# Mobile air-powered load balancer

**Who needs it and why**
- Workshops that move castings, gearboxes and fixtures of up to 100 kg between pallet, bench and machine, in bays without a crane.
- One person guides the load by hand while the machine carries its weight.
- About 60 a year, each built to order for one customer.

**Goals**
- Lifts 100 kg through 1,400 mm, and raises it at 0.1 m/s or faster.
- The hook reaches every radius from 900 to 2,200 mm, all the way round, without a limit on turns.
- Any load from the empty hook to 100 kg floats in the hand without the operator setting its weight.

**Size and mass**
- Pushed: passes a gate 1,600 mm wide and 3,200 mm high.
- At work: stands on no more than 2,300 x 2,300 mm of floor.
- 2,000 mm of headroom under the arm.
- At most 750 kg, so that two people can roll it.

**Surroundings**
- Dry, dusty workshops; floors fall up to 1 in 100.
- Supply: workshop air at 6 to 7 bar through a coupling with the 7.2 mm profile. No electricity.
- Lifting tackle hangs by a DIN 580 M10 eye bolt, so that customers can fit their own. A two-hook grab comes with the machine.

**Safety**
- Designed to EN 14238.
- Supply lost: the load sinks no more than 100 mm, and the arm stays where it is, also on the sloping floor.
- Load lost: the hook jumps no more than 500 mm.

**Cost**
- Works cost of at most €8,000 each, with no tooling that needs a series to pay for it.

**Design reasoning**

**What 100 kg at full reach asks for**

The load weighs 981 N. Pendant and grab add about 4 kg, so the hook carries 1,020 N. I make the reach 2,422 mm, which leaves reserve over 2,200. The load's moment at the column is 1,020 × 2.42 = 2.47 kN·m. The arms, about 130 kg in all, bring it to an estimated 3.5 kN·m.

**Lifting 1,400 mm under a low roof**

An electric hoist is out, since there is no mains. An upright air cylinder over the hook would need 1,400 mm of stroke above the raised load, which the gate's height doesn't allow. Laid level with a direct rope, it would still need 1,400 mm inside an arm of 960 mm.

I lay a 700 mm cylinder behind the outer arm, with its rod inside the arm's tube, and reeve the rope 2:1. The rod draws a carriage with a sheave towards the tail. The rope runs from an anchor near the tip, round that sheave, over a tip sheave and down. The tube also keeps dust off the rod.

The piston must pull 2 × 1,020 = 2,040 N. An 80 mm bore with a 25 mm rod has 4,536 mm² and pulls 2,721 N at 6 bar. A 63 mm bore with a 20 mm rod gives 1,682 N and fails. Both sheaves carry the 5 mm rope on a 90 mm circle, 18 rope diameters.

**Standing up at work, passing the gate when pushed**

On its castors, the load and the outer arm tip the machine with about 252 kg·m, and the base holds with about 250: no margin. A wider deck would help, but it would fill the gate and still stand on wheels, which can't be levelled. Four outriggers therefore swing out from the corners of an 1,150 mm deck and put the feet on a 2,744 mm diagonal, 970 mm from the centre to each side line.

The load then tips with 104 × (2.42 − 0.97) = 151 kg·m and the outer arm with about 28. The 20 mm deck plate alone, 220 kg, holds with 220 × 0.97 = 213 kg·m. One laser-cut plate is thus deck, hinge lug and ballast, which saves separate weights.

A foot carries up to about 3.1 kN. At the pivot hole of the 90 × 90 × 4 mm leg that makes 3,100 × 449 / 29,800 = 47 MPa.

**Arms that don't run downhill**

Both arms turn on upright axes, so any lean makes the load drift. Stiffness sizes the steel, not strength. The 168 × 8 mm column tilts 1.7 mrad at its top under the load, at about 23 MPa. A 114 × 5 mm pipe would tilt five times as far. The inner arm, 140 × 80 × 6 mm, adds 1.4 mrad. Together they pull the load sideways with 1,020 × 0.0031 = 3 N, which a hand doesn't notice.

The outer arm is 120 × 80 × 4 mm, and its inside of 112 × 72 mm takes the carriage between two acetal sliders.

**Two swivels and endless turning**

The column swivel has two 32014 taper roller bearings back to back, 123 mm between their middles. The moment loads each with 3,500 / 0.123 = 28 kN, under a fifth of their static rating of about 150 kN. The elbow has two 32010. Air climbs the column, passes a rotary joint and goes through the bored spindle, so the arm turns without end. The elbow turns 150° each way between rubber stops, which brings the hook in to 793 mm.

**Brakes that need no air**

On a floor falling 1 in 100, the column brake must hold 3,500 × 0.01 = 35 N·m. A spring of 1,580 N presses a lined shoe on a disc at 159 mm radius: 1,580 × 0.4 × 0.159 = 100 N·m. At the elbow, 920 N at 135 mm gives 50 N·m against about 10. Compact cylinders lift the shoes for work. When the machine is stopped with air present, they press with 3.5 bar behind the springs and about double the grip. The shoes press from one side, so the pressure is kept low to limit the bending of the discs.

**Floating any load, and losing one**

At rest, a small tank is joined to the lift line and takes up the load's pressure, 2,040 / 4,536 = 0.45 MPa for 100 kg. While the float button is held, a booster copies that pressure and the operator moves the load by hand. The lift knob meters air only while it is held. A full load at 0.1 m/s takes about 75 l/min of free air; the throttle passes up to 200. A regulator at 5.4 bar caps the hook at 4,536 × 0.54 / 2 = 1,225 N.

If the supply fails, a blocking valve on the cylinder traps the air. Non-return valves hold the load while that valve's signal line empties. A rupture valve guards against a burst lift tube.

If the load comes off, 2,040 N acts on about 22 kg of moving parts as the piston feels them, so the carriage starts back at about 9 g. A pawl on it swings up by its own inertia into a rack of 6 mm pitch under the arm's roof. I estimate a stop within 10 mm at a peak of 15 kN.

**Made sixty times a year**

Nothing needs a mould or die. Plates are laser-cut, and tubes and bars are sawn. Swivel parts are turned, and their bearing seats are ground or fine-bored. Structural steel is S235, with S355 for the arms' tubes, the hub, the elbow's housing and the grab, and 42CrMo4 for spindles. Welding pulls plates out of true, so the faces and bores of both swivels are finished after it. Each such plate carries 1 mm for that. The column flange is faced on its pipe, which takes a lathe with 2 m between centres and 800 mm of swing, for the foot plate.

Cylinders, valves, bearings, castors, feet, rope and hinges are bought to common sizes.

**Hoses round a folding elbow**

A 25 mm conduit is clipped along both arms and hangs in loops at the elbow and under the outer arm. It holds the 10 mm lift tube and six 4 mm tubes. Five coiled 4 mm tubes follow the rope down to the pendant.

**Building and servicing it**

The deck comes first, then the column, the bench-built column swivel, the inner arm with its brakes, and the outer arm with cylinder and rope. The outer arm is lowered into the elbow and its bearings are preloaded from below. Box, pendant and grab follow. The column's brake comes off upwards and the elbow's downwards, with the arms in place. A plugged window shows the rope at its anchor. Changing the rope means drawing the cylinder out, the price of a closed arm.

**Check against the brief**

- 100 kg: met, 1,225 N at the hook, as the regulator limits it, against 1,020 N.
- Lift of 1,400 mm: met, 2 × 700 mm.
- 0.1 m/s with 100 kg: to be tested; I expect about 0.14.
- Radius 900 to 2,200 mm, all round: met, 793 to 2,422 mm. Over the deck corners and outriggers a load can't be set on the floor, and near 900 mm it must pass above the push handle, which is 0.9 m high.
- Floating without setting: to be tested.
- Gate: met, at most 1,472 mm across the folded outriggers and 2,830 mm high, with the arm along the way of travel.
- Floor at work: met, about 2,070 mm square.
- Headroom: met, about 2,270 mm under the conduit's lowest loop.
- Mass: met. The budget is 580 kg; the sections add up to about 647 kg, over budget but under 750.
- Floor slope: met. The feet need 27 mm across the diagonal and go 35 mm lower.
- Dust: to be tested.
- Air at 6 to 7 bar, 7.2 mm coupling, no electricity: met; the controls cut out only under 5.5 bar.
- M10 eye and two-hook grab: met.
- EN 14238: missed until the outrigger interlock and the knob's creep, described below, are worked out. The rest is still to be assessed and tested.
- Supply lost: sinking missed for a load that is being lowered, and to be tested for one at rest, with under 10 mm expected. The lowered load also runs on, by up to the 130 mm given below, which breaks the limit of 100 mm. The valve sought below must therefore cap the lowering speed too. The arm's hold is met by the springs at a friction of 0.4.
- Load lost: to be tested. I expect the pendant to hop about 400 mm on the slack rope, which is close to the limit. A lost load of 14 kg starts the carriage back at only 2 × 14 × 9.81 / 22 = 12.5 m/s², and the pawl needs about 1.3 g to swing up. For such light loads the hook's rise on the expanding air has to be worked out, and the pawl made to trip earlier if it passes 500 mm.
- Cost: not costed; parts and hours have to be priced against the €8,000 before release. Standard cylinders, the plate as ballast and work without tooling serve it.

Two more hazards stay open, and one delay remains. The machine must never lift on its castors alone. Before release, its air supply must be interlocked with the outriggers, so that the controls stay dead until all four are swung out and their feet press on the floor. It has to be worked out how each leg signals that it is locked outward and that its foot carries load, at whatever height the foot is set. The valve that shuts and vents the supply belongs on the deck, since the column swivel passes only one air line. What it does when a foot leaves the floor with a load on the hook must be settled too. When the knob is let go, the load runs on by an estimated 40 to 130 mm, because trapped air is springy, and can catch a hand against the bench. Before release, the knob must let a load come in at a creep, and the run-on must be measured at creep and at full speed. The knob only switches the selector valve open or shut, and one fixed throttle sets the flow. A valve has to be found that meters with the turn of the knob and still shuts leak-tight when it is let go. The model still lacks both the interlock and a knob that allows this creep. Taking up a full load can take some seconds when the hook is high, since the cylinder must fill first.

design.py (build123d, millimetres) builds the pieces and their assembly, and ends with product, the parts list, where each made piece names the folder of its shop programs. Its other words: bodies: what moves as one, the first standing still; joins: how the copies of a body hold; joints: a tree, each at 0 in the pose drawn; stops: copies that meet at the end of a range; couples: gears, screws, belts and cables; springs: their two ends; cables: drawn only; order: each copy with the way it comes from, and how far; show: about six seconds of the product at work; carries: the load of its use; yearly: how many are made in a year; spec: the ratings, loads, sizes and flows of such a product; drives: what moves each axis; tools: tool points with their payload. Part 1 of 5:

FILE: design.py
"""Mobile pneumatic rope balancer, 100 kg: wheeled deck, column, two folding arms, lift cylinder, rope, pendant and grab."""
import math
from collections import namedtuple

from build123d import *


# ---- Pose, degrees
SWIVEL_ANGLE, ELBOW_ANGLE, DOOR_ANGLE = 150, 3.5, 68
CORNERS = (45, 135, 225, 315)

# ---- Fits
TIGHT, SNUG = 0.025, 0.01  # mean interference of the taper bearings' cups in N7 seats and of the sheave bearings in M7 seats
SLIDE = 0.02  # mean play of the cones on g6 seats: each turns with its arm, so the load stands still on it and it doesn't creep
PRESS, SQUEEZE = 0.09, 0.6  # the two aluminium caps and the wrapped bushes; rubber bushes and the grip
FACED, SPOT_FACE = 1, 2  # taken off a flange, or under a spindle, once the plate is welded; a spot-face is this much wider than its flange
TUBE_PLAY = 0.5  # on each side of what is fitted to the width of a box section, which strays by 1 %
G18, G14, G38 = (9.73, 0.907), (13.16, 1.337), (16.66, 1.337)  # pipe threads G1/8, G1/4 and G3/8: major diameter, pitch
CLEAR = {4: 4.5, 5: 5.5, 6: 6.6, 8: 9, 10: 11, 12: 13.5, 16: 17.5}  # ISO 273 clearance holes

# ---- Deck
DECK, PLATE = 1150, 20
CASTOR_H, WHEEL_D, WHEEL_W, CASTOR_AT, CASTOR_HOLES, CASTOR_PLATE, CASTOR_T, CASTOR_TRAIL = 180, 150, 46, 519, 80, 105, 5, 42
RAIL_H, RAIL_W, RAIL_WALL, RAIL_R, RAIL_INSET = 100, 50, 3, 6, 5
RAIL_L = DECK - 2 * RAIL_INSET
RAIL_Z = CASTOR_H + PLATE
DECK_Z = RAIL_Z + RAIL_H + PLATE
BEAM_WALL, BEAM_AT = 5, 220  # channels under the column bolts
BEAM_L = RAIL_L - 2 * RAIL_W
CORNER_PLATE, LUG_W, LUG_END = 190, 110, 968
PIVOT_AT, PIVOT_HOLE, LOCK_BACK, LOCK_HOLE = 923, 16.5, 50, 12.5

# ---- Outriggers, measured from their pivots
LEG, LEG_WALL, LEG_R, LEG_CAP, LEG_TAIL, LEG_TIP, FOOT_AT = 90, 4, 6, 4, 77, 493, 449
LEG_Z = RAIL_Z + RAIL_H / 2
SLEEVE_D, SLEEVE_HOLE, SLEEVE_L = 24, 24.2, 98  # pivot sleeve and foot boss
SHIM_T = 1.5  # chosen to leave half a millimetre between the welded lugs
BOSS_L, BOSS_THREAD = 100, 36
LOCK_D, LOCK_L, LOCK_HEAD, FOLD = 12, 160, (18, 12), 138
FOOT_D, FOOT_PAD, FOOT_HEX, FOOT_TOP = 80, 6, 38, 355

# ---- Push handle
HANDLE, HANDLE_WALL, HANDLE_R, HANDLE_Y, HANDLE_CAP = 30, 2, 3, 490, 3
POST_X, BRACE_X, BRACE_LEAN, BRACE_L = -542, -392, 22, 618
BAR_D, BAR_DOWN = 25, 19
BAR_L = 2 * HANDLE_Y - HANDLE
POST_H = (BRACE_X - POST_X - HANDLE / 2 / math.cos(math.radians(BRACE_LEAN))) / math.tan(math.radians(BRACE_LEAN))  # on its axis, up to the brace

# ---- Column
COLUMN_D, COLUMN_WALL, COLUMN_TOP = 168, 8, 2200
FOOT_PLATE, FOOT_BOLTS, DRAIN_D = 560, 245, 60
COLUMN_Z, FLANGE_T = DECK_Z + PLATE, PLATE - FACED
COLUMN_L = COLUMN_TOP - FLANGE_T - COLUMN_Z
GUSSET_T, GUSSET_W, GUSSET_H, GUSSET_TOE, GUSSET_TOP, SNIPE = 10, 234, 430, 20, 16, 12
RIB_W, RIB_H, RIB_TOE = 34, 85, 4
FLANGE_D, FLANGE_PCD, FLANGE_TURN, SPIGOT_D, SPIGOT_PLAY, SPIGOT_DEEP = 245, 208, 52, 120, 0.2, 8
INLET_Z, GLAND_THREAD, GLAND_H = 605, 20, 36  # the supply tube enters at the back, through a gland that grips it
ACCESS_D, ACCESS_Z, GROMMET_HOLE = 50, 2135, 16  # a plugged hole between two ribs at the back reaches the air swivel's collet

# ---- Column swivel: two 32014 bearings back to back
HUB_D, HUB_H, HUB_FLANGE, HUB_COLLAR, HUB_FLANGE_T, HUB_STEP, HUB_SPIGOT, HUB_WAIST = 160, 183, 235, 194, 15 - FACED, 150, 6, 98
HUB_RELIEF, WELD_GROOVE = 0.5, 4  # the hub's shoulders stand back from its faced flange and collar
HUB_BEARING = dict(bore=70, outer=110, wide=25, cup=19, race=46.8, roller=9.6, count=24)
HUB_CONES = (28, 176)  # the backs of the two cones over the hub's foot
HUB_SEAL, HUB_NUT = (90, 110, 12), dict(d=70, pitch=2, outer=92, high=12, washer=1.5, key=8)  # lip seal; KM14 with MB14
NIPPLE_Z, NIPPLE_TURN, NIPPLE_DEEP = 135, 131, 10
MAIN_DISC_T, MAIN_DISC_D, DISC_HOLE, DISC_HOLE_PCD = 10, 370, 14, 216
MAIN_DISC_PCD = 177  # outside the spindle's flange, so that a key reaches the screws from above
SPINDLE_FLANGE, SPINDLE_FLANGE_T, SPINDLE_PILOT, PILOT_H, SPINDLE_BORE, SPINDLE_END = 160, 20, 50, 4, 15.25, 8
PORT_DEEP, CAP_HOLE, CAP_T = 14, 30, 8
TORQUE_PIN, TORQUE_PIN_AT = (6, 40), 28  # it stands in the cap and holds the air swivel's stem still
SPINDLE_PCD, SPINDLE_BOLTS = 136, (60, 90, 120, 240, 270, 300)
KEY_DEEP, WAIST_DEEP, WAIST_RAMP, SEAT_SPARE, LEAD_IN = 3.5, 0.5, 2, 2, 0.5  # each spindle is relieved between its two cones
MAIN_DISC_Z = COLUMN_TOP + HUB_H

# ---- Inner arm
INNER_L, INNER_H, INNER_W, INNER_WALL, INNER_R, INNER_TAIL, INNER_Z = 1462, 140, 80, 6, 8, 170, 2440
PAD_T, PAD_W, PAD_NOSE = 15 - FACED, 160, 320
PILOT_DEEP, BORING_STOCK = 6, 0.8  # a spindle's pilot hole is bored only this deep, clear of the tube behind it
PAD_Z = INNER_Z - PAD_T
INNER_MID = INNER_Z + INNER_H / 2
FITTING_HOLE, HAND_HOLE, HAND_HOLE_AT = 25, 32, (15, 2480)  # for the fitting on the spindle, and to reach its collar from the far side
INNER_BUSHES = (0, INNER_L - 115)  # the supply leaves the arm at the first, a brake tube at the second
INNER_DRAIN = 1268
CONDUIT_TIES, UNION = ((1042, 55, 2494, -3), (1289, 55, 2479, 37)), (1397, 77, 2409, 27)  # place and fall
INNER_CLIPS, CLIP_Z, CLIP_REACH, CLIP_OFF, CLIP_SCREW, CONDUIT_D = (264, 727, 1212), 2505, 21, 14.5, 5, 25

# ---- Elbow: two 32010 bearings back to back
ELBOW_D, ELBOW_Z, ELBOW_H, ELBOW_WAIST = 114, 2430, 163, 70
ELBOW_BEARING = dict(bore=50, outer=80, wide=20, cup=15.5, race=33.9, roller=7, count=22)
ELBOW_CONES = (30, 151)
ELBOW_SEAL, ELBOW_NUT = (60, 80, 8), dict(d=50, pitch=1.5, outer=70, high=11, washer=1.25, key=6)  # lip seal; KM10 with MB10
ELBOW_FLANGE, ELBOW_FLANGE_T, ELBOW_PILOT, ELBOW_PCD, ELBOW_END = 110, 14, 40, 86, 12
ELBOW_BOLTS, TAP_ROOM = (-30, 0, 30, 150, 180, 210), 12  # the spindle's screws lie under the arm's floor, away from its seams; holes in the floor let the tap through
ELBOW_DISC_D, ELBOW_DISC_T, ELBOW_DISC_PCD, ELBOW_HOLE, ELBOW_HOLE_PCD, SEAT_D, SEAT_T = 310, 8, 160, 9, 202, 190, PLATE - FACED
ELBOW_BRAKE_X, SHELF_Z, SHELF_T, SHELF_W, SHELF_END, STAY_W, STAY_H = 135, 2548, 15, 84, 180, 38, 98
ELBOW_RANGE, PEG_D, PEG_BORE, PEG_SINK, PEG_L = 150, 26, 12.5, (19, 13), 28  # the stops take 3 kN, from 250 N at the tip
BUFFER_D, BUFFER_H, BUFFER_STUD, BUFFER_Z, STOP_EAR = 25, 10, 18, 29, (26, 42, 15)
COPE = math.sqrt((ELBOW_D / 2) ** 2 - (INNER_W / 2 - INNER_WALL) ** 2)  # from the elbow's axis back to the tube's sawn end

# ---- Outer arm: EN 10219 box section, its seam on top, between the sliders
OUTER_L, OUTER_H, OUTER_W, OUTER_WALL, OUTER_R, OUTER_TAIL, OUTER_TIP, OUTER_MID = 960, 120, 80, 4, 8, 130, 982, 2700
OUTER_Z = OUTER_MID - OUTER_H / 2
SEAT_Z = OUTER_Z - SEAT_T
ELBOW_DISC_Z = SEAT_Z - FACED - ELBOW_DISC_T
TAIL_W, TAIL_H, TAIL_T, TAIL_BOLTS, MOUNT_T, MOUNT_SINK, MOUNT_SINK_D = 130, 130, 10, (108, 96), 20, 12, 17.5
OUTER_CLIPS = ((409, 2705, 0), (880, 2703, 14), (-68, 2700, 25))  # place, height and lean; the last is spare
END_T, END_EAR = 2, 32
KEEPER, KEEPER_D = (964, 41), 22
HOSE_PLATE_D, HOSE_PLATE_T, HOSE_PLATE_W, HOSE_PLATE_TAIL = 130, 5, 60, 155
TIE_R, TIE_HOLE, TIE_TURNS = 55, 7, (120, 240)
GUIDE_D, GUIDE_H, GUIDE_SPIGOT, GUIDE_HOLE, GUIDE_BORE = 30, 20, 15, 15.5, 10
GUIDE_GRIP = HOSE_PLATE_T + OUTER_WALL + TUBE_PLAY  # from its shoulder to its circlip
ROPE_WINDOW = (745, -20)  # in the far wall, to inspect the rope at its anchor and on the moving sheave

# ---- Brakes: a spring presses a lined shoe on each disc, and an ISO 21287 cylinder lifts it off or presses it harder
# At a friction of 0.4 the springs alone, 1580 and 920 N, hold about 100 and 50 N m; with 3.5 bar behind them, about 210 and 110 N m
BRAKE_BAR = 3.5  # more would overstress the discs, which the shoes press from one side
Brake = namedtuple("Brake", "bore side long holes bolt rod stud deep shoe bush guide flange plate spring")  # plate: from its back to the disc
Spring = namedtuple("Spring", "wire outer coils free")
MAIN_UNIT = Brake(80, 95.5, 79, 72, 8, 20, 12, 20, 45, (50, 50), 58, 35, INNER_Z - MAIN_DISC_Z - MAIN_DISC_T, Spring(6.5, 39, 4, 64))
ELBOW_UNIT = Brake(63, 75.5, 74, 56.5, 6, 16, 10, 16, 35, (39, 40), 44, 6, ELBOW_DISC_Z - SHELF_Z, Spring(5, 30, 4, 51))
BRAKE_PORT, BRAKE_WASHER, SHOE_PLAY, SHOE_LIFT, SHOE_WEB, LINING_T, BRAKE_GAP = 8.2, 1.6, 0.1, 1, 7, 5, 2
GUIDE_FLOOR, GUIDE_SHORT, GUIDE_PLAY = 6, 14, 0.5  # a shoe's guide ends this far short of the disc, and lies loose in its plate's hole
MAIN_BRAKE, EAR = (-110, -115), 104  # behind the arm

# ---- Lift: ISO 15552 cylinder 80 x 700, rope reeved 2:1
BORE, STROKE, ROD_D, ROD_OUT, CYLINDER_E, CYLINDER_CAP, CYLINDER_TG, COLLAR_D, COLLAR_L, ROD_WH, ROD_THREAD = 80, 700, 25, 680, 94, 36, 72, 45, 34, 46, 40
CYLINDER_L = STROKE + 128
CYLINDER_X = -OUTER_TAIL - TAIL_T - MOUNT_T
REEVING, ROPE_D, BAR = 2, 5, 6
PULL = round(BAR / 10 * math.pi / 4 * (BORE**2 - ROD_D**2))  # N; half of it at the hook
SHEAVE_PCD, SHEAVE_D, SHEAVE_W, SHEAVE_RIB, GROOVE_R = 90, 100, 22, 27, 3
AXLE_D, AXLE_PLAY, SHEAVE_BEARING = 15, 0.03, (15, 32, 9)  # 6002-2RS
SPACER_D, SPACER_BORE, SPACER_PLAY = 20, 15.2, 0.2
CARRIAGE_L, CARRIAGE_W, CARRIAGE_H, CARRIAGE_WALL, CARRIAGE_SLOT, CARRIAGE_R, CARRIAGE_AXLE = 108, 54, 56, 30, 30, 11, 84
SLIDER_L, SLIDER_H, SLIDER_T, SLIDER_AT, SLIDER_SCREWS, SLIDER_SINK, SLIDER_CORNER, SLIDER_EDGE = 70, 110, 8, 73, (54, 14), 12, 4, 3
CARRIAGE_X = CYLINDER_X + ROD_WH + ROD_OUT + 12
TIP_SHEAVE_X = OUTER_L - SHEAVE_PCD / 2
CIRCLIP_GROOVE, CIRCLIP_SLOT, AXLE_END = 14.3, 1.1, 3.5  # DIN 471, 15 x 1
ANCHOR_X, ANCHOR_L, ANCHOR_W, ANCHOR_H, ANCHOR_HOLE, ANCHOR_SCREWS = 835, 50, 56, 22, 8.5, (26, 36)
ANCHOR_EYE = OUTER_H / 2 - OUTER_WALL - SHEAVE_PCD / 2
SWAGE_L, ANCHOR_STUD, HOOK_STUD = 45, 80, 24
TEE_AT, TEE_OFF, TEE_REACH, TEE_LUG = (40, -35), 9, 28, (14, 14, 16)  # the lift tube's tee, screwed to the arm's far wall

# ---- Catch: if a load is lost, the carriage starts back at up to 9 g; from about 1.3 g a pawl on it swings up into a rack under the arm's roof
CATCH_T, CATCH_Y, CATCH_PLAY = 10, -18, 0.25
RACK_H, RACK_PITCH, RACK_TEETH, TOOTH_H, TOOTH_LAND, TOOTH_ROOT = 15, 6, 120, 3, 1, 1.5
RACK_SCREWS, RACK_HOLE = (40, 250, 460, 670), (10, 13)  # from its tail end, which butts on the cylinder's plate
RACK_X, RACK_ROOT = CYLINDER_X + MOUNT_T, OUTER_H / 2 - OUTER_WALL - RACK_H
PAWL_AT, PAWL_PIN, PAWL_HOLE, PAWL_HUB, PAWL_CLEAR = (18, 17), (10, 50), 10.2, 9, 1.5  # at rest its nose passes this far under the teeth
PAWL_REACH, PAWL_NOSE, PAWL_BARB, PAWL_TAIL, PAWL_TOP, PAWL_FOOT = 52.5, (1, 11), (4, 3.5), (22, 5), 18, (8, 12, 10)
PAWL_TIP = RACK_ROOT - TOOTH_H - PAWL_CLEAR - PAWL_AT[1]
PAWL_LIFT = math.degrees(math.asin((RACK_ROOT - PAWL_AT[1]) / math.hypot(PAWL_REACH, PAWL_TIP)) - math.atan2(PAWL_TIP, PAWL_REACH))
PAWL_SLOT_L, PAWL_SLOT_R, PAWL_FLOOR = 46, 4.5, PAWL_AT[1] - PAWL_FOOT[2]

# ---- Control box: x across, y up, z out of its back
BOX_W, BOX_H, BOX_D, BOX_MID, SHEET, BEND_R, CORNER_GAP = 300, 400, 180, 2630, 1.5, 1.5, 0.2
BRACKET_T, BOX_BOLTS, WINDOW = 8, (230, 340), (264, 372)
DOOR_D, DOOR_GAP, HINGE_D, HINGE_L, HINGE_Y, LOCK_X, CAM_DEEP, CAM_RAMP, SEAL_W, SEAL_T = 16, 2.5, 10, 40, 150, 98, 20.2, 3, 6, 4
KEY_EYE, KEY_RING, RING_WIRE = 23, 22, 1.5
DOOR_VENT, VENT_D = (-20, 0), 8  # the valves' exhaust leaves the shut box here
PANEL, PANEL_T = (254, 364), 6  # the valves and their plate
PANEL_TOP = SHEET + PANEL_T
REGULATOR, RELAY, THROTTLE, SENSOR, SELECTOR, REDUCER = (84, 125), (3, 125), (-51, 125), (-100, 125), (12, 50), (78, 58)
BOOSTER, CHANGEOVER, VALVES, TANK, MANIFOLD, TANK_BOSS = (-82, 20), (-66, -62), ((35, -15), (35, -75)), (102, -35), (15, -135), 50
REGULATOR_FEET, RELAY_FEET, VALVE_FEET, CHANGEOVER_FEET, BOOSTER_FEET, TANK_FEET = 64, 68, 42, 50, 84, 136
MANIFOLD_SIZE, MANIFOLD_SCREWS, GALLERY_D, GALLERY_Z, OUTLET_DEEP = (180, 36, 25), (108, 25), 8.8, 9, 10
MANIFOLD_PORTS = ((-66, G14), (-42, G14), *((x, G18) for x in range(-18, 67, 21)))
GLAND_AT, GLAND_D, GLAND_TURN, SUPPLY_AT, BRAKE_OUTLET = (-112, 36), 32, 40, (-51, 124), (-120, 60)  # the conduit's elbow is turned out past the main disc
FILTER_Y, FILTER_Z, FILTER_OFF, FILTER_BODY, BONNET_D, FILTER_DRAIN = 68, 68, 45, 70, 42, 128
BOWL_LATCH = (20, 26, 3)
HANGER_T, HANGER_W, HANGER_UP, HANGER_SCREWS = 2.5, 62, 40, (40, 28)

# ---- Pendant, hook swivel and grab
PENDANT_TOP, PENDANT_W, PENDANT_H, PENDANT_D, LID_D = 668, 135, 145, 100, 12
BUTTON_X, BUTTON_DOWN, KNOB_Y, KNOB_DOWN, BUTTON_D, PENDANT_GLAND = 34, 85, -16, 76, 22, 38  # 22 mm operators
PENDANT_THREAD, INSERT_PCD = 25, 11  # the gland's insert has a hole for each coiled tube
LOAD_ROD, ROD_TOP, STUD_HOLE, GRIP_CORE, CORE_WALL, GRIP_D, GRIP_L = 16, 14, (22, 26), 22, 2.5, 28, 115
SWIVEL_D, SWIVEL_H, SWIVEL_FLOOR, SWIVEL_THREAD, SWIVEL_PLUG, RELIEF, THRUST = 38, 38, 5, 30, 18, 3, (12, 26, 9)  # 51101
CUP_PIN, CUP_PIN_DOWN, NECK_PIN, NECK_PIN_DOWN = (4, 35), 8, (3, 26), 9.5  # spring pins lock the swivel's threads; their holes are drilled once these are tight
SWIVEL_Z = PENDANT_TOP - PENDANT_H - GRIP_L - SWIVEL_H
PIN_HEAD, PIN_SHANK, PIN_THREAD, PIN_NECK = (24, 5), 16, 16, 7.6
CLEVIS_D, CLEVIS_L, CLEVIS_SLOT, CLEVIS_ROOT, CLEVIS_PIN, CLEVIS_HOLE, CLEVIS_FLATS = 28, 50, 12, 21, 39, 10.2, 24
SHOULDER_D, SHOULDER_L, SHOULDER_THREAD, SHOULDER_NECK = 10, 25, 13, (6.2, 2.8)  # ISO 7379: the eye and both cheeks bear on its plain shank
CLEVIS_Z = SWIVEL_Z + SWIVEL_FLOOR + THRUST[2] - PIN_SHANK
EYE_OUTER, EYE_INNER = 45, 25  # DIN 580 M10
EYE_Z = CLEVIS_Z - CLEVIS_PIN + SHOULDER_D / 2 - EYE_INNER / 2 - EYE_OUTER / 2
STEM_D, STEM_L, EYE_HOLE, YOKE = 25, 72, (21, 26), (200, 30, 12)
YOKE_Z = EYE_Z - STEM_L - YOKE[2]
HOOK_D, HOOK_HOLE, HOOK_X, HOOK_DROP, HOOK_TOE, HOOK_R, TIE_D, TIE_DOWN = 12, 12.2, 77, 124, 20, 18, 8, 58
HOOK_BEND = 110  # the toes are raked up, so that a load slides into the crooks
COIL_R, COIL_TUBE, COIL_TURNS, COIL_PITCH, COIL_CLOSING, COIL_TOP, COIL_STEP, COIL_START = 38, 4, 10.5, 224, 4.6, 2610, 6.5, -50
COIL_WALL, COIL_LINES = 0.75, ("Supply", "Run signal", "Float signal", "Raise signal", "Lower signal")

LOW, HIGH = (Align.CENTER, Align.CENTER, Align.MIN), (Align.CENTER, Align.CENTER, Align.MAX)
UP, DOWN, FORE, AFT, NEAR, FAR = Rot(0, 0, 0), Rot(180, 0, 0), Rot(0, 90, 0), Rot(0, -90, 0), Rot(-90, 0, 0), Rot(90, 0, 0)  # z toward +z, -z, +x, -x, +y, -y


def polar(radius, angle):
    return radius * math.cos(math.radians(angle)), radius * math.sin(math.radians(angle))


def circle_of(pcd, count, first=0):
    return [polar(pcd / 2, first + 360 * k / count) for k in range(count)]


def grid_of(across, along, x=0, y=0):
    return [(x + i * across / 2, y + j * along / 2) for i in (-1, 1) for j in (-1, 1)]


def half_section(*corners):
    """The sketch of a turned piece from its corners (diameter, z), or (diameter, z, chamfer)."""
    places, points = [Vector(c[0] / 2, c[1]) for c in corners], []
    for k, corner in enumerate(corners):
        here, sides = places[k], (places[k - 1], places[(k + 1) % len(places)])
        points += [here + (side - here).normalized() * corner[2] for side in sides] if len(corner) > 2 else [here]
    with BuildSketch(Plane.XZ) as section:
        Polygon(*[(p.X, p.Y) for p in points], align=None)
    return section.sketch


def hollow_section(plane, width, height, wall, radius):
    with BuildSketch(plane) as section:
        RectangleRounded(width, height, radius)
        RectangleRounded(width - 2 * wall, height - 2 * wall, radius - wall, mode=Mode.SUBTRACT)
    return section.sketch


def hexagon(across, z=0):
    with BuildSketch(Plane.XY.offset(z)) as section:
        RegularPolygon(across / 2, 6, major_radius=False)
    return section.sketch


def bush(outer, bore, length, edge=0.3):
    with BuildPart() as part:
        revolve(half_section((bore, 0), (outer, 0, edge), (outer, length, edge), (bore, length)), Axis.Z)
    return part.part


def sawn_tube(outer, wall, length):
    with BuildPart() as tube:
        Cylinder(outer / 2, length, align=LOW)
        Hole(outer / 2 - wall)
    return tube.part


def tray(width, height, depth):
    """A sheet with its four sides folded up; it lies on z = 0."""
    outside = BEND_R + SHEET
    with BuildPart() as part:
        for plane, across, along in ((Plane.XZ, width, height), (Plane.YZ, height, width)):
            with BuildSketch(plane):
                RectangleRounded(across, 2 * depth + 2 * outside, outside, align=(Align.CENTER, Align.MIN))
                with Locations((0, SHEET)):
                    RectangleRounded(across - 2 * SHEET, 2 * depth, BEND_R, align=(Align.CENTER, Align.MIN), mode=Mode.SUBTRACT)
                Rectangle(across, depth, align=(Align.CENTER, Align.MIN), mode=Mode.INTERSECT)
            extrude(amount=along / 2 - outside, both=True)
            with BuildSketch(plane):  # above the bends the sides reach on into the corners
                with Locations((across / 2 - SHEET / 2, 2 * outside), (SHEET / 2 - across / 2, 2 * outside)):
                    Rectangle(SHEET, depth - 2 * outside, align=(Align.CENTER, Align.MIN))
            extrude(amount=along / 2 - SHEET - CORNER_GAP, both=True)
    return part.part


# ---------------------------------------------------------------- Deck, outriggers and handle
COLUMN_BOLTS = [(i * FOOT_BOLTS, j * FOOT_BOLTS) for i in (-1, 0, 1) for j in (-1, 0, 1) if i or j]
CASTOR_BOLTS = grid_of(CASTOR_HOLES, CASTOR_HOLES)
CASTOR_R = CASTOR_AT * math.sqrt(2)
LEG_LOCKS = [polar(LOCK_BACK, 180 + turn) for turn in (0, FOLD, -FOLD)]  # the pin locks a leg swung out, or folded to either side; the holes lie under the lug


def make_deck_plate():
    with BuildPart() as plate:
        with BuildSketch():
            Rectangle(DECK, DECK)
            for turn in CORNERS[:2]:  # the upper hinge lugs
                Rectangle(2 * LUG_END, LUG_W, rotation=turn)
        extrude(amount=PLATE)
        with PolarLocations(PIVOT_AT, 4, CORNERS[0]):
            Hole(PIVOT_HOLE / 2)
        with PolarLocations(PIVOT_AT - LOCK_BACK, 4, CORNERS[0]):
            Hole(LOCK_HOLE / 2)
        with Locations(*COLUMN_BOLTS):
            Hole(16 / 2)  # M16
    return plate.part


def make_corner_plate():
    """The lower hinge lug, which also carries a castor; the origin is on the castor's axis."""
    middle = DECK / 2 - CORNER_PLATE / 2 - CASTOR_AT
    with BuildPart() as plate:
        with BuildSketch():
            with Locations((middle, middle)):
                Rectangle(CORNER_PLATE, CORNER_PLATE)
            with Locations(Rot(0, 0, 45)):
                Rectangle(LUG_END - CASTOR_R, LUG_W, align=(Align.MIN, Align.CENTER))
        extrude(amount=PLATE)
        with Locations(polar(PIVOT_AT - CASTOR_R, 45)):
            Hole(PIVOT_HOLE / 2)
        with Locations(polar(PIVOT_AT - LOCK_BACK - CASTOR_R, 45)):
            Hole(LOCK_HOLE / 2)
        with Locations(*CASTOR_BOLTS):
            Hole(10 / 2)  # M10
    return plate.part


def make_frame_rail():
    with BuildPart() as rail:
        extrude(hollow_section(Plane.YZ, RAIL_W, RAIL_H, RAIL_WALL, RAIL_R), amount=RAIL_L / 2, both=True)
        for end in (-1, 1):  # mitres
            split(bisect_by=Plane((end * (RAIL_L - RAIL_W) / 2, 0, 0), z_dir=(-end, 1, 0)))
    return rail.part


def channel(length):
    with BuildPart() as beam:
        with BuildSketch(Plane.YZ):
            Rectangle(RAIL_H, RAIL_W, align=(Align.CENTER, Align.MIN))
            with Locations((0, BEAM_WALL)):
                Rectangle(RAIL_H - 2 * BEAM_WALL, RAIL_W, align=(Align.CENTER, Align.MIN), mode=Mode.SUBTRACT)
        extrude(amount=length / 2, both=True)
    return beam.part


def make_long_beam():
    return channel(BEAM_L)


def make_short_beam():
    return channel(2 * BEAM_AT)


def make_outrigger_tube():
    with BuildPart() as tube:
        extrude(hollow_section(Plane.YZ.offset(-LEG_TAIL), LEG, LEG, LEG_WALL, LEG_R), amount=LEG_TAIL + LEG_TIP)
        with Locations((0, 0), (FOOT_AT, 0)):
            Hole(SLEEVE_HOLE / 2)
        with Locations(*LEG_LOCKS):
            Hole(LOCK_HOLE / 2)
    return tube.part


def make_outrigger_cap():
    with BuildPart() as cap:
        with BuildSketch():
            RectangleRounded(LEG - 2, LEG - 2, LEG_R - 1)
        extrude(amount=LEG_CAP)
    return cap.part


def make_pivot_sleeve():
    return bush(SLEEVE_D, PIVOT_HOLE, SLEEVE_L, 0.5)


def make_foot_boss():
    with BuildPart() as boss:
        revolve(half_section((16, 0), (SLEEVE_D, 0, 0.5), (SLEEVE_D, BOSS_L, 0.5), (PIVOT_HOLE, BOSS_L), (PIVOT_HOLE, BOSS_THREAD), (16, BOSS_THREAD)), Axis.Z)  # M16 at the foot
    return boss.part


def make_handle_brace():
    with BuildPart() as brace:
        extrude(hollow_section(Plane.XY.offset(-HANDLE), HANDLE, HANDLE, HANDLE_WALL, HANDLE_R), amount=BRACE_L + HANDLE)
        split(bisect_by=Plane(Rot(0, BRACE_LEAN, 0)))
    return brace.part


def make_handle_post():
    with BuildPart() as post:
        extrude(hollow_section(Plane.XY, HANDLE, HANDLE, HANDLE_WALL, HANDLE_R), amount=POST_H + 2 * HANDLE)
        split(bisect_by=Plane(Pos(0, 0, POST_H) * Rot(0, 90 - BRACE_LEAN, 0)), keep=Keep.BOTTOM)  # it lies against the brace
    return post.part


def make_handle_cap():
    with BuildPart() as cap:
        with BuildSketch():
            RectangleRounded(HANDLE, HANDLE, HANDLE_R)
        extrude(amount=HANDLE_CAP)
    return cap.part


def make_handle_bar():
    return sawn_tube(BAR_D, HANDLE_WALL, BAR_L)


# ---------------------------------------------------------------- Column
FLANGE_BOLTS = circle_of(FLANGE_PCD, 6)


def make_foot_plate():
    with BuildPart() as plate:
        with BuildSketch():
            RectangleRounded(FOOT_PLATE, FOOT_PLATE, 5)
            Circle(DRAIN_D / 2, mode=Mode.SUBTRACT)  # vents the pipe while it is welded
        extrude(amount=PLATE)
        with Locations(*COLUMN_BOLTS):
            Hole(CLEAR[16] / 2)
    return plate.part


def make_column_pipe():
    with BuildPart() as pipe:
        add(sawn_tube(COLUMN_D, COLUMN_WALL, COLUMN_L))
        with Locations(Pos(0, 0, INLET_Z - COLUMN_Z) * FORE):
            Cylinder(GLAND_THREAD / 2, COLUMN_D, align=LOW, mode=Mode.SUBTRACT)  # M20 x 1.5
        with Locations(Pos(0, 0, ACCESS_Z - COLUMN_Z) * Rot(0, 0, FLANGE_TURN) * FORE):
            Cylinder(ACCESS_D / 2, COLUMN_D, align=LOW, mode=Mode.SUBTRACT)
    return pipe.part


def web(width, height, toe, top, snipe):
    """A stiffener with its square corner at the origin, cut away there for the seam behind it."""
    with BuildPart() as part:
        with BuildSketch():
            Polygon((snipe, 0), (width, 0), (width, toe), (top, height), (0, height), (0, snipe), align=None)
        extrude(amount=GUSSET_T)
    return part.part


def make_column_gusset():
    return web(GUSSET_W, GUSSET_H, GUSSET_TOE, GUSSET_TOP, SNIPE)


def make_flange_rib():
    return web(RIB_W, RIB_H, RIB_TOE, RIB_TOE, SNIPE)


def make_column_flange():
    rough, floor = SPIGOT_D - BORING_STOCK, FLANGE_T - SPIGOT_DEEP
    with BuildPart() as flange:
        revolve(half_section((rough, 0), (FLANGE_D, 0), (FLANGE_D, FLANGE_T), (SPIGOT_D, FLANGE_T, 1), (SPIGOT_D, floor), (rough, floor)), Axis.Z)
        with Locations(*FLANGE_BOLTS):
            Hole(CLEAR[12] / 2)
    return flange.part


# ---------------------------------------------------------------- Column swivel and elbow
MAIN_DISC_SCREWS = circle_of(MAIN_DISC_PCD, 6, 30)
SPINDLE_SCREWS = [polar(SPINDLE_PCD / 2, turn) for turn in SPINDLE_BOLTS]
ELBOW_SCREWS = [polar(ELBOW_PCD / 2, turn) for turn in ELBOW_BOLTS]
PEG_AT, *ELBOW_DISC_SCREWS = circle_of(ELBOW_DISC_PCD, 4, 180)
MAIN_BRAKE_BOLTS, ELBOW_BRAKE_BOLTS = grid_of(MAIN_UNIT.holes, MAIN_UNIT.holes, *MAIN_BRAKE), grid_of(ELBOW_UNIT.holes, ELBOW_UNIT.holes, ELBOW_BRAKE_X)
NIPPLE_ANGLE = NIPPLE_TURN - FLANGE_TURN


def cup_seats(bearing, cones, waist, bottom, top):
    """A housing's bore from the top down: a seat for each cup, and the shoulders between them."""
    seat, low, high = bearing["outer"] - TIGHT, cones[0] + bearing["wide"], cones[1] - bearing["wide"]
    return (seat, top, 1), (seat, high), (waist, high, 0.5), (waist, low, 0.5), (seat, low), (seat, bottom, 1)


def waist(bearing, shoulder, lower):
    """The relief between a spindle's two seats, with a ramp that leads a cone on to each."""
    seat, low, high = bearing["bore"] - SLIDE, lower + bearing["wide"] + SEAT_SPARE, shoulder - bearing["wide"] - SEAT_SPARE
    return (seat, low), (seat - 2 * WAIST_DEEP, low + WAIST_RAMP), (seat - 2 * WAIST_DEEP, high - WAIST_RAMP), (seat, high)


def journal(bearing, nut, seal, shoulder, lower, end):
    """A spindle from its end up to its flange: the locknut's thread, its relief, the seats of the two cones, and the seal's track."""
    seat, thread, pitch = bearing["bore"] - SLIDE, nut["d"], nut["pitch"]
    root, groove = thread - 1.5 * pitch, lower + 0.5
    return ((thread, end, pitch), (thread, groove), (root, groove), (root, groove + 2 * pitch), (seat, groove + 2 * pitch, LEAD_IN),
            *waist(bearing, shoulder, lower), (seat, shoulder), (seal[0], shoulder, 1))


def keyway(nut, end):
    with BuildSketch(Plane.XY.offset(end)) as slot:  # for the tab washer
        with Locations((nut["d"] / 2 - KEY_DEEP, 0)):
            SlotOverall(3 * nut["key"], nut["key"] + 0.2, align=(Align.MIN, Align.CENTER))
    return slot.sketch


def make_hub():
    pilot, top, foot, head, collar = SPIGOT_D - SPIGOT_PLAY, HUB_H + MAIN_DISC_T, HUB_RELIEF, HUB_H - HUB_RELIEF, HUB_H - HUB_FLANGE_T
    with BuildPart() as hub:
        revolve(half_section((pilot, -HUB_SPIGOT, 1), (pilot, foot), (HUB_STEP, foot, WELD_GROOVE), (HUB_STEP, HUB_FLANGE_T), (HUB_D, HUB_FLANGE_T),
                             (HUB_D, collar), (HUB_STEP, collar), (HUB_STEP, head, WELD_GROOVE), (pilot, head), (pilot, top, 1),
                             *cup_seats(HUB_BEARING, HUB_CONES, HUB_WAIST, -HUB_SPIGOT, top)), Axis.Z)
        with Locations(Rot(0, 0, NIPPLE_ANGLE) * Pos(HUB_D / 2, 0, NIPPLE_Z) * FORE):
            Cylinder(6 / 2, NIPPLE_DEEP, align=HIGH, mode=Mode.SUBTRACT)  # M6 for the grease nipple
            Cylinder(5 / 2, HUB_D / 2, align=HIGH, mode=Mode.SUBTRACT)
    return hub.part


def make_hub_flange():
    with BuildPart() as flange:
        Cylinder(HUB_FLANGE / 2, HUB_FLANGE_T, align=LOW)
        Hole(HUB_STEP / 2 + 0.2)
        with Locations(*FLANGE_BOLTS):
            Hole(12 / 2)  # M12
    return flange.part


def make_hub_collar():
    with BuildPart() as collar:
        Cylinder(HUB_COLLAR / 2, HUB_FLANGE_T, align=LOW)
        Hole(HUB_STEP / 2 + 0.2)
        with Locations(*MAIN_DISC_SCREWS):
            Hole(8 / 2)  # M8
    return collar.part


def make_main_spindle():
    """Its origin is on the face that carries the arm; the supply air runs through its bore."""
    foot = COLUMN_TOP - PAD_Z
    end, pilot = foot + SPINDLE_END, SPINDLE_PILOT - 0.04
    with BuildPart() as spindle:
        revolve(half_section((SPINDLE_BORE, end), *journal(HUB_BEARING, HUB_NUT, HUB_SEAL, foot + HUB_CONES[1], foot + HUB_CONES[0], end), (HUB_SEAL[0], -SPINDLE_FLANGE_T),
                             (SPINDLE_FLANGE, -SPINDLE_FLANGE_T, 1), (SPINDLE_FLANGE, 0, 1), (pilot, 0), (pilot, PILOT_H, 1), (SPINDLE_BORE, PILOT_H)), Axis.Z)
        with Locations(Pos(0, 0, PILOT_H), Pos(0, 0, end) * DOWN):
            Cylinder(G38[0] / 2, PORT_DEEP, align=HIGH, mode=Mode.SUBTRACT)  # G3/8
        with Locations(*SPINDLE_SCREWS):
            Hole(12 / 2)  # M12
        extrude(keyway(HUB_NUT, end), amount=HUB_CONES[0] - SPINDLE_END + 1, mode=Mode.SUBTRACT)
    return spindle.part


def make_hub_cap():
    seat, rim = HUB_BEARING["outer"] - TIGHT + PRESS, SPIGOT_D - 4
    with BuildPart() as cap:  # keeps the grease in
        revolve(half_section((CAP_HOLE, -CAP_T), (rim, -CAP_T, 0.5), (rim, 0), (seat, 0), (seat, 7, 1), (seat - 8, 7), (seat - 8, 0), (CAP_HOLE, 0)), Axis.Z)
        with Locations((-TORQUE_PIN_AT, 0)):
            Hole((TORQUE_PIN[0] - TIGHT) / 2)
    return cap.part


def make_elbow_cap():
    with BuildPart() as cap:
        seat = ELBOW_BEARING["outer"] - TIGHT + PRESS
        revolve(half_section((0, -3), (ELBOW_D - 10, -3, 1), (ELBOW_D - 10, 0), (seat, 0), (seat, 6, 1), (seat - 8, 6), (seat - 8, 0), (0, 0)), Axis.Z)
    return cap.part


def make_main_disc():
    with BuildPart() as disc:
        Cylinder(MAIN_DISC_D / 2, MAIN_DISC_T, align=LOW)
        Hole(SPIGOT_D / 2 + 0.2)
        with Locations(*MAIN_DISC_SCREWS):
            Hole(CLEAR[8] / 2)
        with PolarLocations(DISC_HOLE_PCD / 2, 4, NIPPLE_ANGLE):
            Hole(DISC_HOLE / 2)
    return disc.part


def make_elbow_housing():
    with BuildPart() as housing:
        revolve(half_section((ELBOW_D, 0, 1), (ELBOW_D, ELBOW_H, 1), *cup_seats(ELBOW_BEARING, ELBOW_CONES, ELBOW_WAIST, 0, ELBOW_H)), Axis.Z)
    return housing.part


def make_elbow_spindle():
    foot = ELBOW_Z - SEAT_Z
    end, pilot = foot + ELBOW_END, ELBOW_PILOT - 0.04
    with BuildPart() as spindle:
        revolve(half_section((0, end), *journal(ELBOW_BEARING, ELBOW_NUT, ELBOW_SEAL, foot + ELBOW_CONES[1], foot + ELBOW_CONES[0], end), (ELBOW_SEAL[0], -ELBOW_FLANGE_T),
                             (ELBOW_FLANGE, -ELBOW_FLANGE_T, 1), (ELBOW_FLANGE, 0, 0.5), (pilot, 0), (pilot, PILOT_H, 1), (0, PILOT_H)), Axis.Z)
        with Locations(*ELBOW_SCREWS):
            Hole(CLEAR[10] / 2)
        extrude(keyway(ELBOW_NUT, end), amount=ELBOW_CONES[0] - ELBOW_END + 1, mode=Mode.SUBTRACT)
    return spindle.part


def make_elbow_disc():
    with BuildPart() as disc:
        Cylinder(ELBOW_DISC_D / 2, ELBOW_DISC_T, align=LOW)
        Hole(ELBOW_FLANGE / 2 + 0.2)
        with Locations(*ELBOW_DISC_SCREWS):
            Hole(CLEAR[8] / 2)
        with Locations(PEG_AT):
            Hole(CLEAR[12] / 2)
        with PolarLocations(ELBOW_HOLE_PCD / 2, 4, CORNERS[0]):
            Hole(ELBOW_HOLE / 2)
    return disc.part


def make_stop_peg():
    sink, deep = PEG_SINK
    with BuildPart() as peg:
        revolve(half_section((sink, 0), (PEG_D, 0, 0.5), (PEG_D, PEG_L, 0.5), (PEG_BORE, PEG_L), (PEG_BORE, deep), (sink, deep)), Axis.Z)
    return peg.part


def make_stop_ear():
    """It stands on the brake shelf and backs a buffer; the origin is on the buffer's axis."""
    width, height, thick = STOP_EAR
    with BuildPart() as ear:
        with BuildSketch() as outline:
            with Locations((0, -BUFFER_Z)):
                Rectangle(width, height, align=(Align.CENTER, Align.MIN))
            fillet(outline.vertices().group_by(Axis.Y)[-1], 5)
        extrude(amount=thick)
        Hole(6 / 2)  # M6
    return ear.part


def brake_levels(unit):
    """Over the cylinder's face, with the brake off: the rod's end, the shoe's face and the guide's mouth."""
    disc = unit.flange + unit.plate
    face = disc - BRAKE_GAP - LINING_T
    return face - unit.stud - SHOE_WEB, face, disc - GUIDE_SHORT


def head_room(unit):
    return 1.5 * unit.stud + 2  # for the head of the shoe's screw


def brake_guide(unit):
    """It is clamped between the cylinder and its plate, seats the spring, and holds the bush that takes the braking force off the rod."""
    mouth, (seat, long), side = brake_levels(unit)[2], unit.bush, unit.side - 0.5
    with BuildPart() as guide:
        Box(side, side, unit.flange, align=LOW)
        revolve(half_section((0, 0), (unit.guide, 0), (unit.guide, mouth, 1), (0, mouth)), Axis.Z)
        revolve(half_section((0, GUIDE_FLOOR), (unit.shoe + 1, GUIDE_FLOOR), (unit.shoe + 1, mouth - long), (seat, mouth - long), (seat, mouth - LEAD_IN), (seat + 2 * LEAD_IN, mouth), (0, mouth)), Axis.Z, mode=Mode.SUBTRACT)
        Hole(unit.rod / 2 + 1)
        with GridLocations(unit.holes, unit.holes, 2, 2):
            Hole(CLEAR[unit.bolt] / 2)
    return guide.part


def brake_shoe(unit):
    """It hoods the spring; the origin is on the cylinder's face."""
    (rod, face, _), d, skirt = brake_levels(unit), unit.shoe - SHOE_PLAY, GUIDE_FLOOR + SHOE_LIFT
    pocket, head, screw = unit.spring.outer + 1, head_room(unit), CLEAR[unit.stud]
    with BuildPart() as shoe:
        revolve(half_section((pocket, skirt), (d, skirt, 0.5), (d, face, 0.5), (head, face), (head, rod + SHOE_WEB), (screw, rod + SHOE_WEB), (screw, rod), (pocket, rod)), Axis.Z)
    return shoe.part


def brake_spring(unit):
    return sawn_tube(unit.spring.outer, unit.spring.wire, brake_levels(unit)[0] - GUIDE_FLOOR)


def make_main_brake_guide():
    return brake_guide(MAIN_UNIT)


def make_elbow_brake_guide():
    return brake_guide(ELBOW_UNIT)


def make_main_brake_shoe():
    return brake_shoe(MAIN_UNIT)


def make_elbow_brake_shoe():
    return brake_shoe(ELBOW_UNIT)


def make_main_brake_spring():
    return brake_spring(MAIN_UNIT)


def make_elbow_brake_spring():
    return brake_spring(ELBOW_UNIT)


# ---------------------------------------------------------------- Inner arm
def make_inner_tube():
    with BuildPart() as tube:
        extrude(hollow_section(Plane.YZ.offset(-INNER_TAIL), INNER_W, INNER_H, INNER_WALL, INNER_R), amount=INNER_TAIL + INNER_L - COPE)
        with Locations((INNER_L, 0)):
            Hole(ELBOW_D / 2)  # coped to the elbow housing
        Cylinder(FITTING_HOLE / 2, INNER_H, align=HIGH, mode=Mode.SUBTRACT)
        with Locations((INNER_DRAIN, 0)):
            Cylinder(GROMMET_HOLE / 2, INNER_H, align=HIGH, mode=Mode.SUBTRACT)
        with Locations(*[(x, 0) for x in INNER_BUSHES]):
            Cylinder(GROMMET_HOLE / 2, INNER_H, align=LOW, mode=Mode.SUBTRACT)
        with Locations(Pos(HAND_HOLE_AT[0], 0, HAND_HOLE_AT[1] - INNER_MID) * FAR):
            Cylinder(HAND_HOLE / 2, INNER_W, align=LOW, mode=Mode.SUBTRACT)
        with Locations(*[Pos(x, 0, CLIP_Z + CLIP_REACH - INNER_MID) * NEAR for x in INNER_CLIPS]):
            Cylinder(CLIP_SCREW / 2, INNER_W, align=LOW, mode=Mode.SUBTRACT)  # M5
    return tube.part


def make_arm_pad():
    """Its origin is on the spot-face for the spindle."""
    x, y = MAIN_BRAKE
    with BuildPart() as pad:
        with BuildSketch(Plane.XY.offset(-FACED)) as outline:
            Polygon((-INNER_TAIL, PAD_W / 2), (-INNER_TAIL, y - EAR / 2), (x + EAR / 2, y - EAR / 2), (x + EAR / 2, -PAD_W / 2), (PAD_NOSE, -PAD_W / 2), (PAD_NOSE, PAD_W / 2), align=None)
            fillet(outline.vertices(), 8)
        extrude(amount=FACED + PAD_T)
        Cylinder((SPINDLE_FLANGE + SPOT_FACE) / 2, FACED, align=HIGH, mode=Mode.SUBTRACT)
        Hole((SPINDLE_PILOT - BORING_STOCK) / 2)
        Cylinder(SPINDLE_PILOT / 2, PILOT_DEEP, align=LOW, mode=Mode.SUBTRACT)
        with Locations(*SPINDLE_SCREWS):
            Hole(CLEAR[12] / 2)
        with Locations(MAIN_BRAKE):
            Hole((MAIN_UNIT.guide + GUIDE_PLAY) / 2)
        with Locations(*MAIN_BRAKE_BOLTS):
            Hole(MAIN_UNIT.bolt / 2)  # M8
    return pad.part


def make_box_bracket():
    with BuildPart() as plate:
        with BuildSketch():
            RectangleRounded(BOX_W, BOX_H, 3)
        extrude(amount=BRACKET_T)
        with GridLocations(*BOX_BOLTS, 2, 2):
            Hole(8 / 2)  # M8
    return plate.part


def make_brake_shelf():
    """It carries the elbow's brake and stops; the origin is on the elbow's axis."""
    with BuildPart() as shelf:
        with BuildSketch() as outline:
            with Locations((COPE, 0)):
                Rectangle(SHELF_END - COPE, SHELF_W, align=(Align.MIN, Align.CENTER))
            fillet(outline.vertices().group_by(Axis.X)[-1], 10)
            Circle(ELBOW_D / 2, mode=Mode.SUBTRACT)
        extrude(amount=SHELF_T)
        with Locations((ELBOW_BRAKE_X, 0)):
            Hole((ELBOW_UNIT.guide + GUIDE_PLAY) / 2)
        with Locations(*ELBOW_BRAKE_BOLTS):
            Hole(ELBOW_UNIT.bolt / 2)  # M6
    return shelf.part


def make_shelf_stay():
    return web(STAY_W, STAY_H, RIB_TOE, RIB_TOE, SNIPE)


# ---------------------------------------------------------------- Outer arm and lift
OUTER_CLIP_SCREWS = [(x - CLIP_REACH * math.sin(math.radians(lean)), z + CLIP_REACH * math.cos(math.radians(lean)) - OUTER_MID) for x, z, lean in OUTER_CLIPS]
ANCHOR_BOLTS = grid_of(*ANCHOR_SCREWS)
END_W, END_H = OUTER_W - 2 * OUTER_WALL - 2 * TUBE_PLAY, OUTER_H - 2 * OUTER_R
RACK_HOLES = [(RACK_X + x, CATCH_Y) for x in RACK_SCREWS]
TEE_HOLE = (TEE_AT[0] + TEE_LUG[0], TEE_AT[1] + TEE_LUG[1])
SLIDER_HOLES = [(SLIDER_SCREWS[0], side * SLIDER_SCREWS[1]) for side in (-1, 1)]

def make_outer_tube():
    with BuildPart() as tube:
        extrude(hollow_section(Plane.YZ.offset(-OUTER_TAIL), OUTER_W, OUTER_H, OUTER_WALL, OUTER_R), amount=OUTER_TAIL + OUTER_TIP)
        with Locations(Pos(TIP_SHEAVE_X, 0, 0) * NEAR):
            Hole(AXLE_D / 2)
        with Locations(Pos(KEEPER[0], 0, KEEPER[1]) * NEAR):
            Hole(CLEAR[6] / 2)
        with Locations((OUTER_L, 0)):
            Cylinder(GUIDE_HOLE / 2, OUTER_H, align=HIGH, mode=Mode.SUBTRACT)
        with Locations(*[(ANCHOR_X + x, y) for x, y in ANCHOR_BOLTS]):
            Cylinder(CLEAR[8] / 2, OUTER_H, align=HIGH, mode=Mode.SUBTRACT)
        with Locations(*[Pos(x, 0, z) * NEAR for x, z in OUTER_CLIP_SCREWS]):
            Cylinder(CLIP_SCREW / 2, OUTER_W, align=LOW, mode=Mode.SUBTRACT)  # M5
        with Locations(*ELBOW_SCREWS):
            Cylinder(TAP_ROOM / 2, OUTER_H, align=HIGH, mode=Mode.SUBTRACT)
        with Locations(*RACK_HOLES):
            Cylinder(CLEAR[6] / 2, OUTER_H, align=LOW, mode=Mode.SUBTRACT)
        with Locations(Pos(TEE_HOLE[0], 0, TEE_HOLE[1]) * FAR):
            Cylinder(4 / 2, OUTER_W, align=LOW, mode=Mode.SUBTRACT)  # M4
        with Locations(Pos(ROPE_WINDOW[0], 0, ROPE_WINDOW[1]) * FAR):
            Cylinder(ACCESS_D / 2, OUTER_W, align=LOW, mode=Mode.SUBTRACT)
    return tube.part


def make_arm_seat():
    """Its origin is on the spot-face for the spindle."""
    with BuildPart() as seat:
        with Locations((0, 0, -FACED)):
            Cylinder(SEAT_D / 2, FACED + SEAT_T, align=LOW)
        Cylinder((ELBOW_FLANGE + SPOT_FACE) / 2, FACED, align=HIGH, mode=Mode.SUBTRACT)
        Hole((ELBOW_PILOT - BORING_STOCK) / 2)
        Cylinder(ELBOW_PILOT / 2, PILOT_DEEP, align=LOW, mode=Mode.SUBTRACT)
        with Locations(*ELBOW_SCREWS):
            Hole(10 / 2)  # M10
        with Locations(*ELBOW_DISC_SCREWS):
            Hole(8 / 2)  # M8
        with Locations(PEG_AT):
            Hole(12 / 2)  # M12
    return seat.part


def make_tail_flange():
    with BuildPart() as flange:
        with BuildSketch():
            RectangleRounded(TAIL_W, TAIL_H, 5)
            RectangleRounded(OUTER_W - 2 * OUTER_WALL, OUTER_H - 2 * OUTER_WALL, OUTER_R - OUTER_WALL, mode=Mode.SUBTRACT)
        extrude(amount=TAIL_T)
        with GridLocations(*TAIL_BOLTS, 2, 2):
            Hole(CLEAR[8] / 2)
    return flange.part


def make_cylinder_plate():
    """ISO 15552 face of an 80 mm cylinder: collar 45, four M10 on a 72 mm square."""
    with BuildPart() as plate:
        with BuildSketch():
            RectangleRounded(TAIL_W, TAIL_H, 5)
        extrude(amount=MOUNT_T)
        Hole(COLLAR_D / 2)
        with Locations((0, 0, MOUNT_T)):
            with GridLocations(CYLINDER_TG, CYLINDER_TG, 2, 2):
                CounterBoreHole(CLEAR[10] / 2, MOUNT_SINK_D / 2, MOUNT_SINK)
        with GridLocations(*TAIL_BOLTS, 2, 2):
            Hole(8 / 2)  # M8
    return plate.part


def make_carriage():
    """A fork on the piston rod; the origin is on its rear face."""
    with BuildPart() as fork:
        with BuildSketch(Plane.XY.offset(-CARRIAGE_H / 2)):
            Rectangle(CARRIAGE_L, CARRIAGE_W, align=(Align.MIN, Align.CENTER))
            with Locations((CARRIAGE_WALL, 0)):
                RectangleRounded(CARRIAGE_L, CARRIAGE_SLOT, CARRIAGE_R, align=(Align.MIN, Align.CENTER), mode=Mode.SUBTRACT)
        extrude(amount=CARRIAGE_H)
        with Locations(FORE):
            Hole(20 / 2)  # M20 x 1.5
        with Locations(Pos(CARRIAGE_AXLE, 0, 0) * NEAR):
            Hole(AXLE_D / 2)
        with Locations(*[Pos(x, 0, z) * NEAR for x, z in SLIDER_HOLES]):
            Hole(5 / 2)  # M5
        with BuildSketch(Plane.XY.offset(PAWL_FLOOR)):  # the pawl's slot
            with Locations((0, CATCH_Y)):
                RectangleRounded(2 * PAWL_SLOT_L, CATCH_T + 2 * CATCH_PLAY, PAWL_SLOT_R)
        extrude(amount=CARRIAGE_H, mode=Mode.SUBTRACT)
        with Locations(Pos(PAWL_AT[0], 0, PAWL_AT[1]) * NEAR):
            Hole((PAWL_PIN[0] - TIGHT) / 2)
    return fork.part


def make_catch_pawl():
    """The origin is on its pivot. Its weight, behind and above that, keeps its foot on the slot's floor."""
    (rake, nose), (barb, drop), (tail, heel), (toe, ankle, sole) = PAWL_NOSE, PAWL_BARB, PAWL_TAIL, PAWL_FOOT
    with BuildPart() as pawl:
        with BuildSketch():
            Polygon((toe, -PAWL_HUB), (tail, heel), (tail, PAWL_TOP), (barb - PAWL_REACH, PAWL_TIP - drop), (-PAWL_REACH, PAWL_TIP), (rake - PAWL_REACH, PAWL_TIP - nose),
                    (-ankle, 0), (-ankle, -sole), (-toe, -sole), (-toe + sole - PAWL_HUB, -PAWL_HUB), align=None)
        extrude(amount=CATCH_T)
        Hole(PAWL_HOLE / 2)
    return pawl.part


def make_catch_rack():
    """Its back lies on y = 0, its tail end on x = 0; the teeth's square faces look toward the arm's tip."""
    with BuildPart() as rack:
        with BuildSketch():
            Rectangle(RACK_TEETH * RACK_PITCH, RACK_H, align=(Align.MIN, Align.MAX))
            with Locations(*[(k * RACK_PITCH, -RACK_H) for k in range(RACK_TEETH)]):
                Polygon((TOOTH_ROOT, 0), (RACK_PITCH - TOOTH_LAND, -TOOTH_H), (RACK_PITCH, -TOOTH_H), (RACK_PITCH, 0), align=None)
        extrude(amount=CATCH_T)
        with Locations(*[Pos(x, 0, CATCH_T / 2) * NEAR for x in RACK_SCREWS]):
            Cylinder(6 / 2, RACK_HOLE[0], align=HIGH, mode=Mode.SUBTRACT)  # M6
            Cylinder(5 / 2, RACK_HOLE[1], align=HIGH, mode=Mode.SUBTRACT)
    return rack.part


def make_slider():
    """It guides the carriage in the arm and keeps the axle in."""
    with BuildPart() as slider:
        with BuildSketch() as outline:
            Rectangle(SLIDER_L, SLIDER_H)
            chamfer(outline.vertices(), SLIDER_CORNER)
        extrude(amount=SLIDER_T)
        chamfer(slider.edges().group_by(Axis.Z)[-1], SLIDER_EDGE)  # clears the tube's inside corners up to a radius of 6
        with Locations(*[(x - SLIDER_AT, y, SLIDER_T) for x, y in SLIDER_HOLES]):
            CounterSinkHole(CLEAR[5] / 2, SLIDER_SINK / 2, counter_sink_angle=90)
    return slider.part


def make_sheave():
    """18 rope diameters across, on two 6002 bearings."""
    half, seat = SHEAVE_W / 2, SHEAVE_BEARING[1] - SNUG
    rib = half - SHEAVE_BEARING[2]
    with BuildPart() as sheave:
        revolve(half_section((seat, -half, 0.5), (SHEAVE_D, -half, 1), (SHEAVE_D, half, 1), (seat, half, 0.5), (seat, rib), (SHEAVE_RIB, rib), (SHEAVE_RIB, -rib), (seat, -rib)), Axis.Z)
        with BuildSketch(Plane.XZ):
            with Locations(((SHEAVE_PCD - ROPE_D) / 2, 0)):
                SlotOverall(SHEAVE_W, 2 * GROOVE_R, align=(Align.MIN, Align.CENTER))
        revolve(axis=Axis.Z, mode=Mode.SUBTRACT)
    return sheave.part


def make_carriage_axle():
    d, half = AXLE_D - AXLE_PLAY, CARRIAGE_W / 2 - 0.2
    with BuildPart() as axle:
        revolve(half_section((0, -half), (d, -half, 1), (d, half, 1), (0, half)), Axis.Z)
    return axle.part


def make_tip_axle():
    d, wall = AXLE_D - AXLE_PLAY, OUTER_W / 2 + TUBE_PLAY
    end = [(d, wall), (CIRCLIP_GROOVE, wall), (CIRCLIP_GROOVE, wall + CIRCLIP_SLOT), (d, wall + CIRCLIP_SLOT), (d, wall + AXLE_END, 0.6), (0, wall + AXLE_END)]
    with BuildPart() as axle:
        revolve(half_section(*[(c[0], -c[1], *c[2:]) for c in reversed(end)], *end), Axis.Z)
    return axle.part


def make_carriage_spacer():
    return bush(SPACER_D, SPACER_BORE, (CARRIAGE_SLOT - SHEAVE_W) / 2 - SPACER_PLAY)


def make_tip_spacer():
    return bush(SPACER_D, SPACER_BORE, (OUTER_W - SHEAVE_W) / 2 - OUTER_WALL - TUBE_PLAY)


def make_rope_anchor():
    with BuildPart() as block:
        Box(ANCHOR_L, ANCHOR_W, ANCHOR_H, align=LOW)
        with Locations(Pos(0, 0, ANCHOR_EYE) * FORE):
            Hole(ANCHOR_HOLE / 2)
        with Locations(*ANCHOR_BOLTS):
            Hole(8 / 2)  # M8
    return block.part


def make_hose_plate():
    with BuildPart() as plate:
        with BuildSketch():
            Circle(HOSE_PLATE_D / 2)
            RectangleRounded(HOSE_PLATE_TAIL, HOSE_PLATE_W, 6, align=(Align.MAX, Align.CENTER))
        extrude(amount=HOSE_PLATE_T)
        Hole(GUIDE_HOLE / 2)
        with Locations(*[(ANCHOR_X - OUTER_L + x, y) for x, y in ANCHOR_BOLTS]):
            Hole(CLEAR[8] / 2)
        with Locations(*[polar(TIE_R, turn) for turn in TIE_TURNS]):
            Hole(TIE_HOLE / 2)  # for the ties of the coiled tubes
    return plate.part
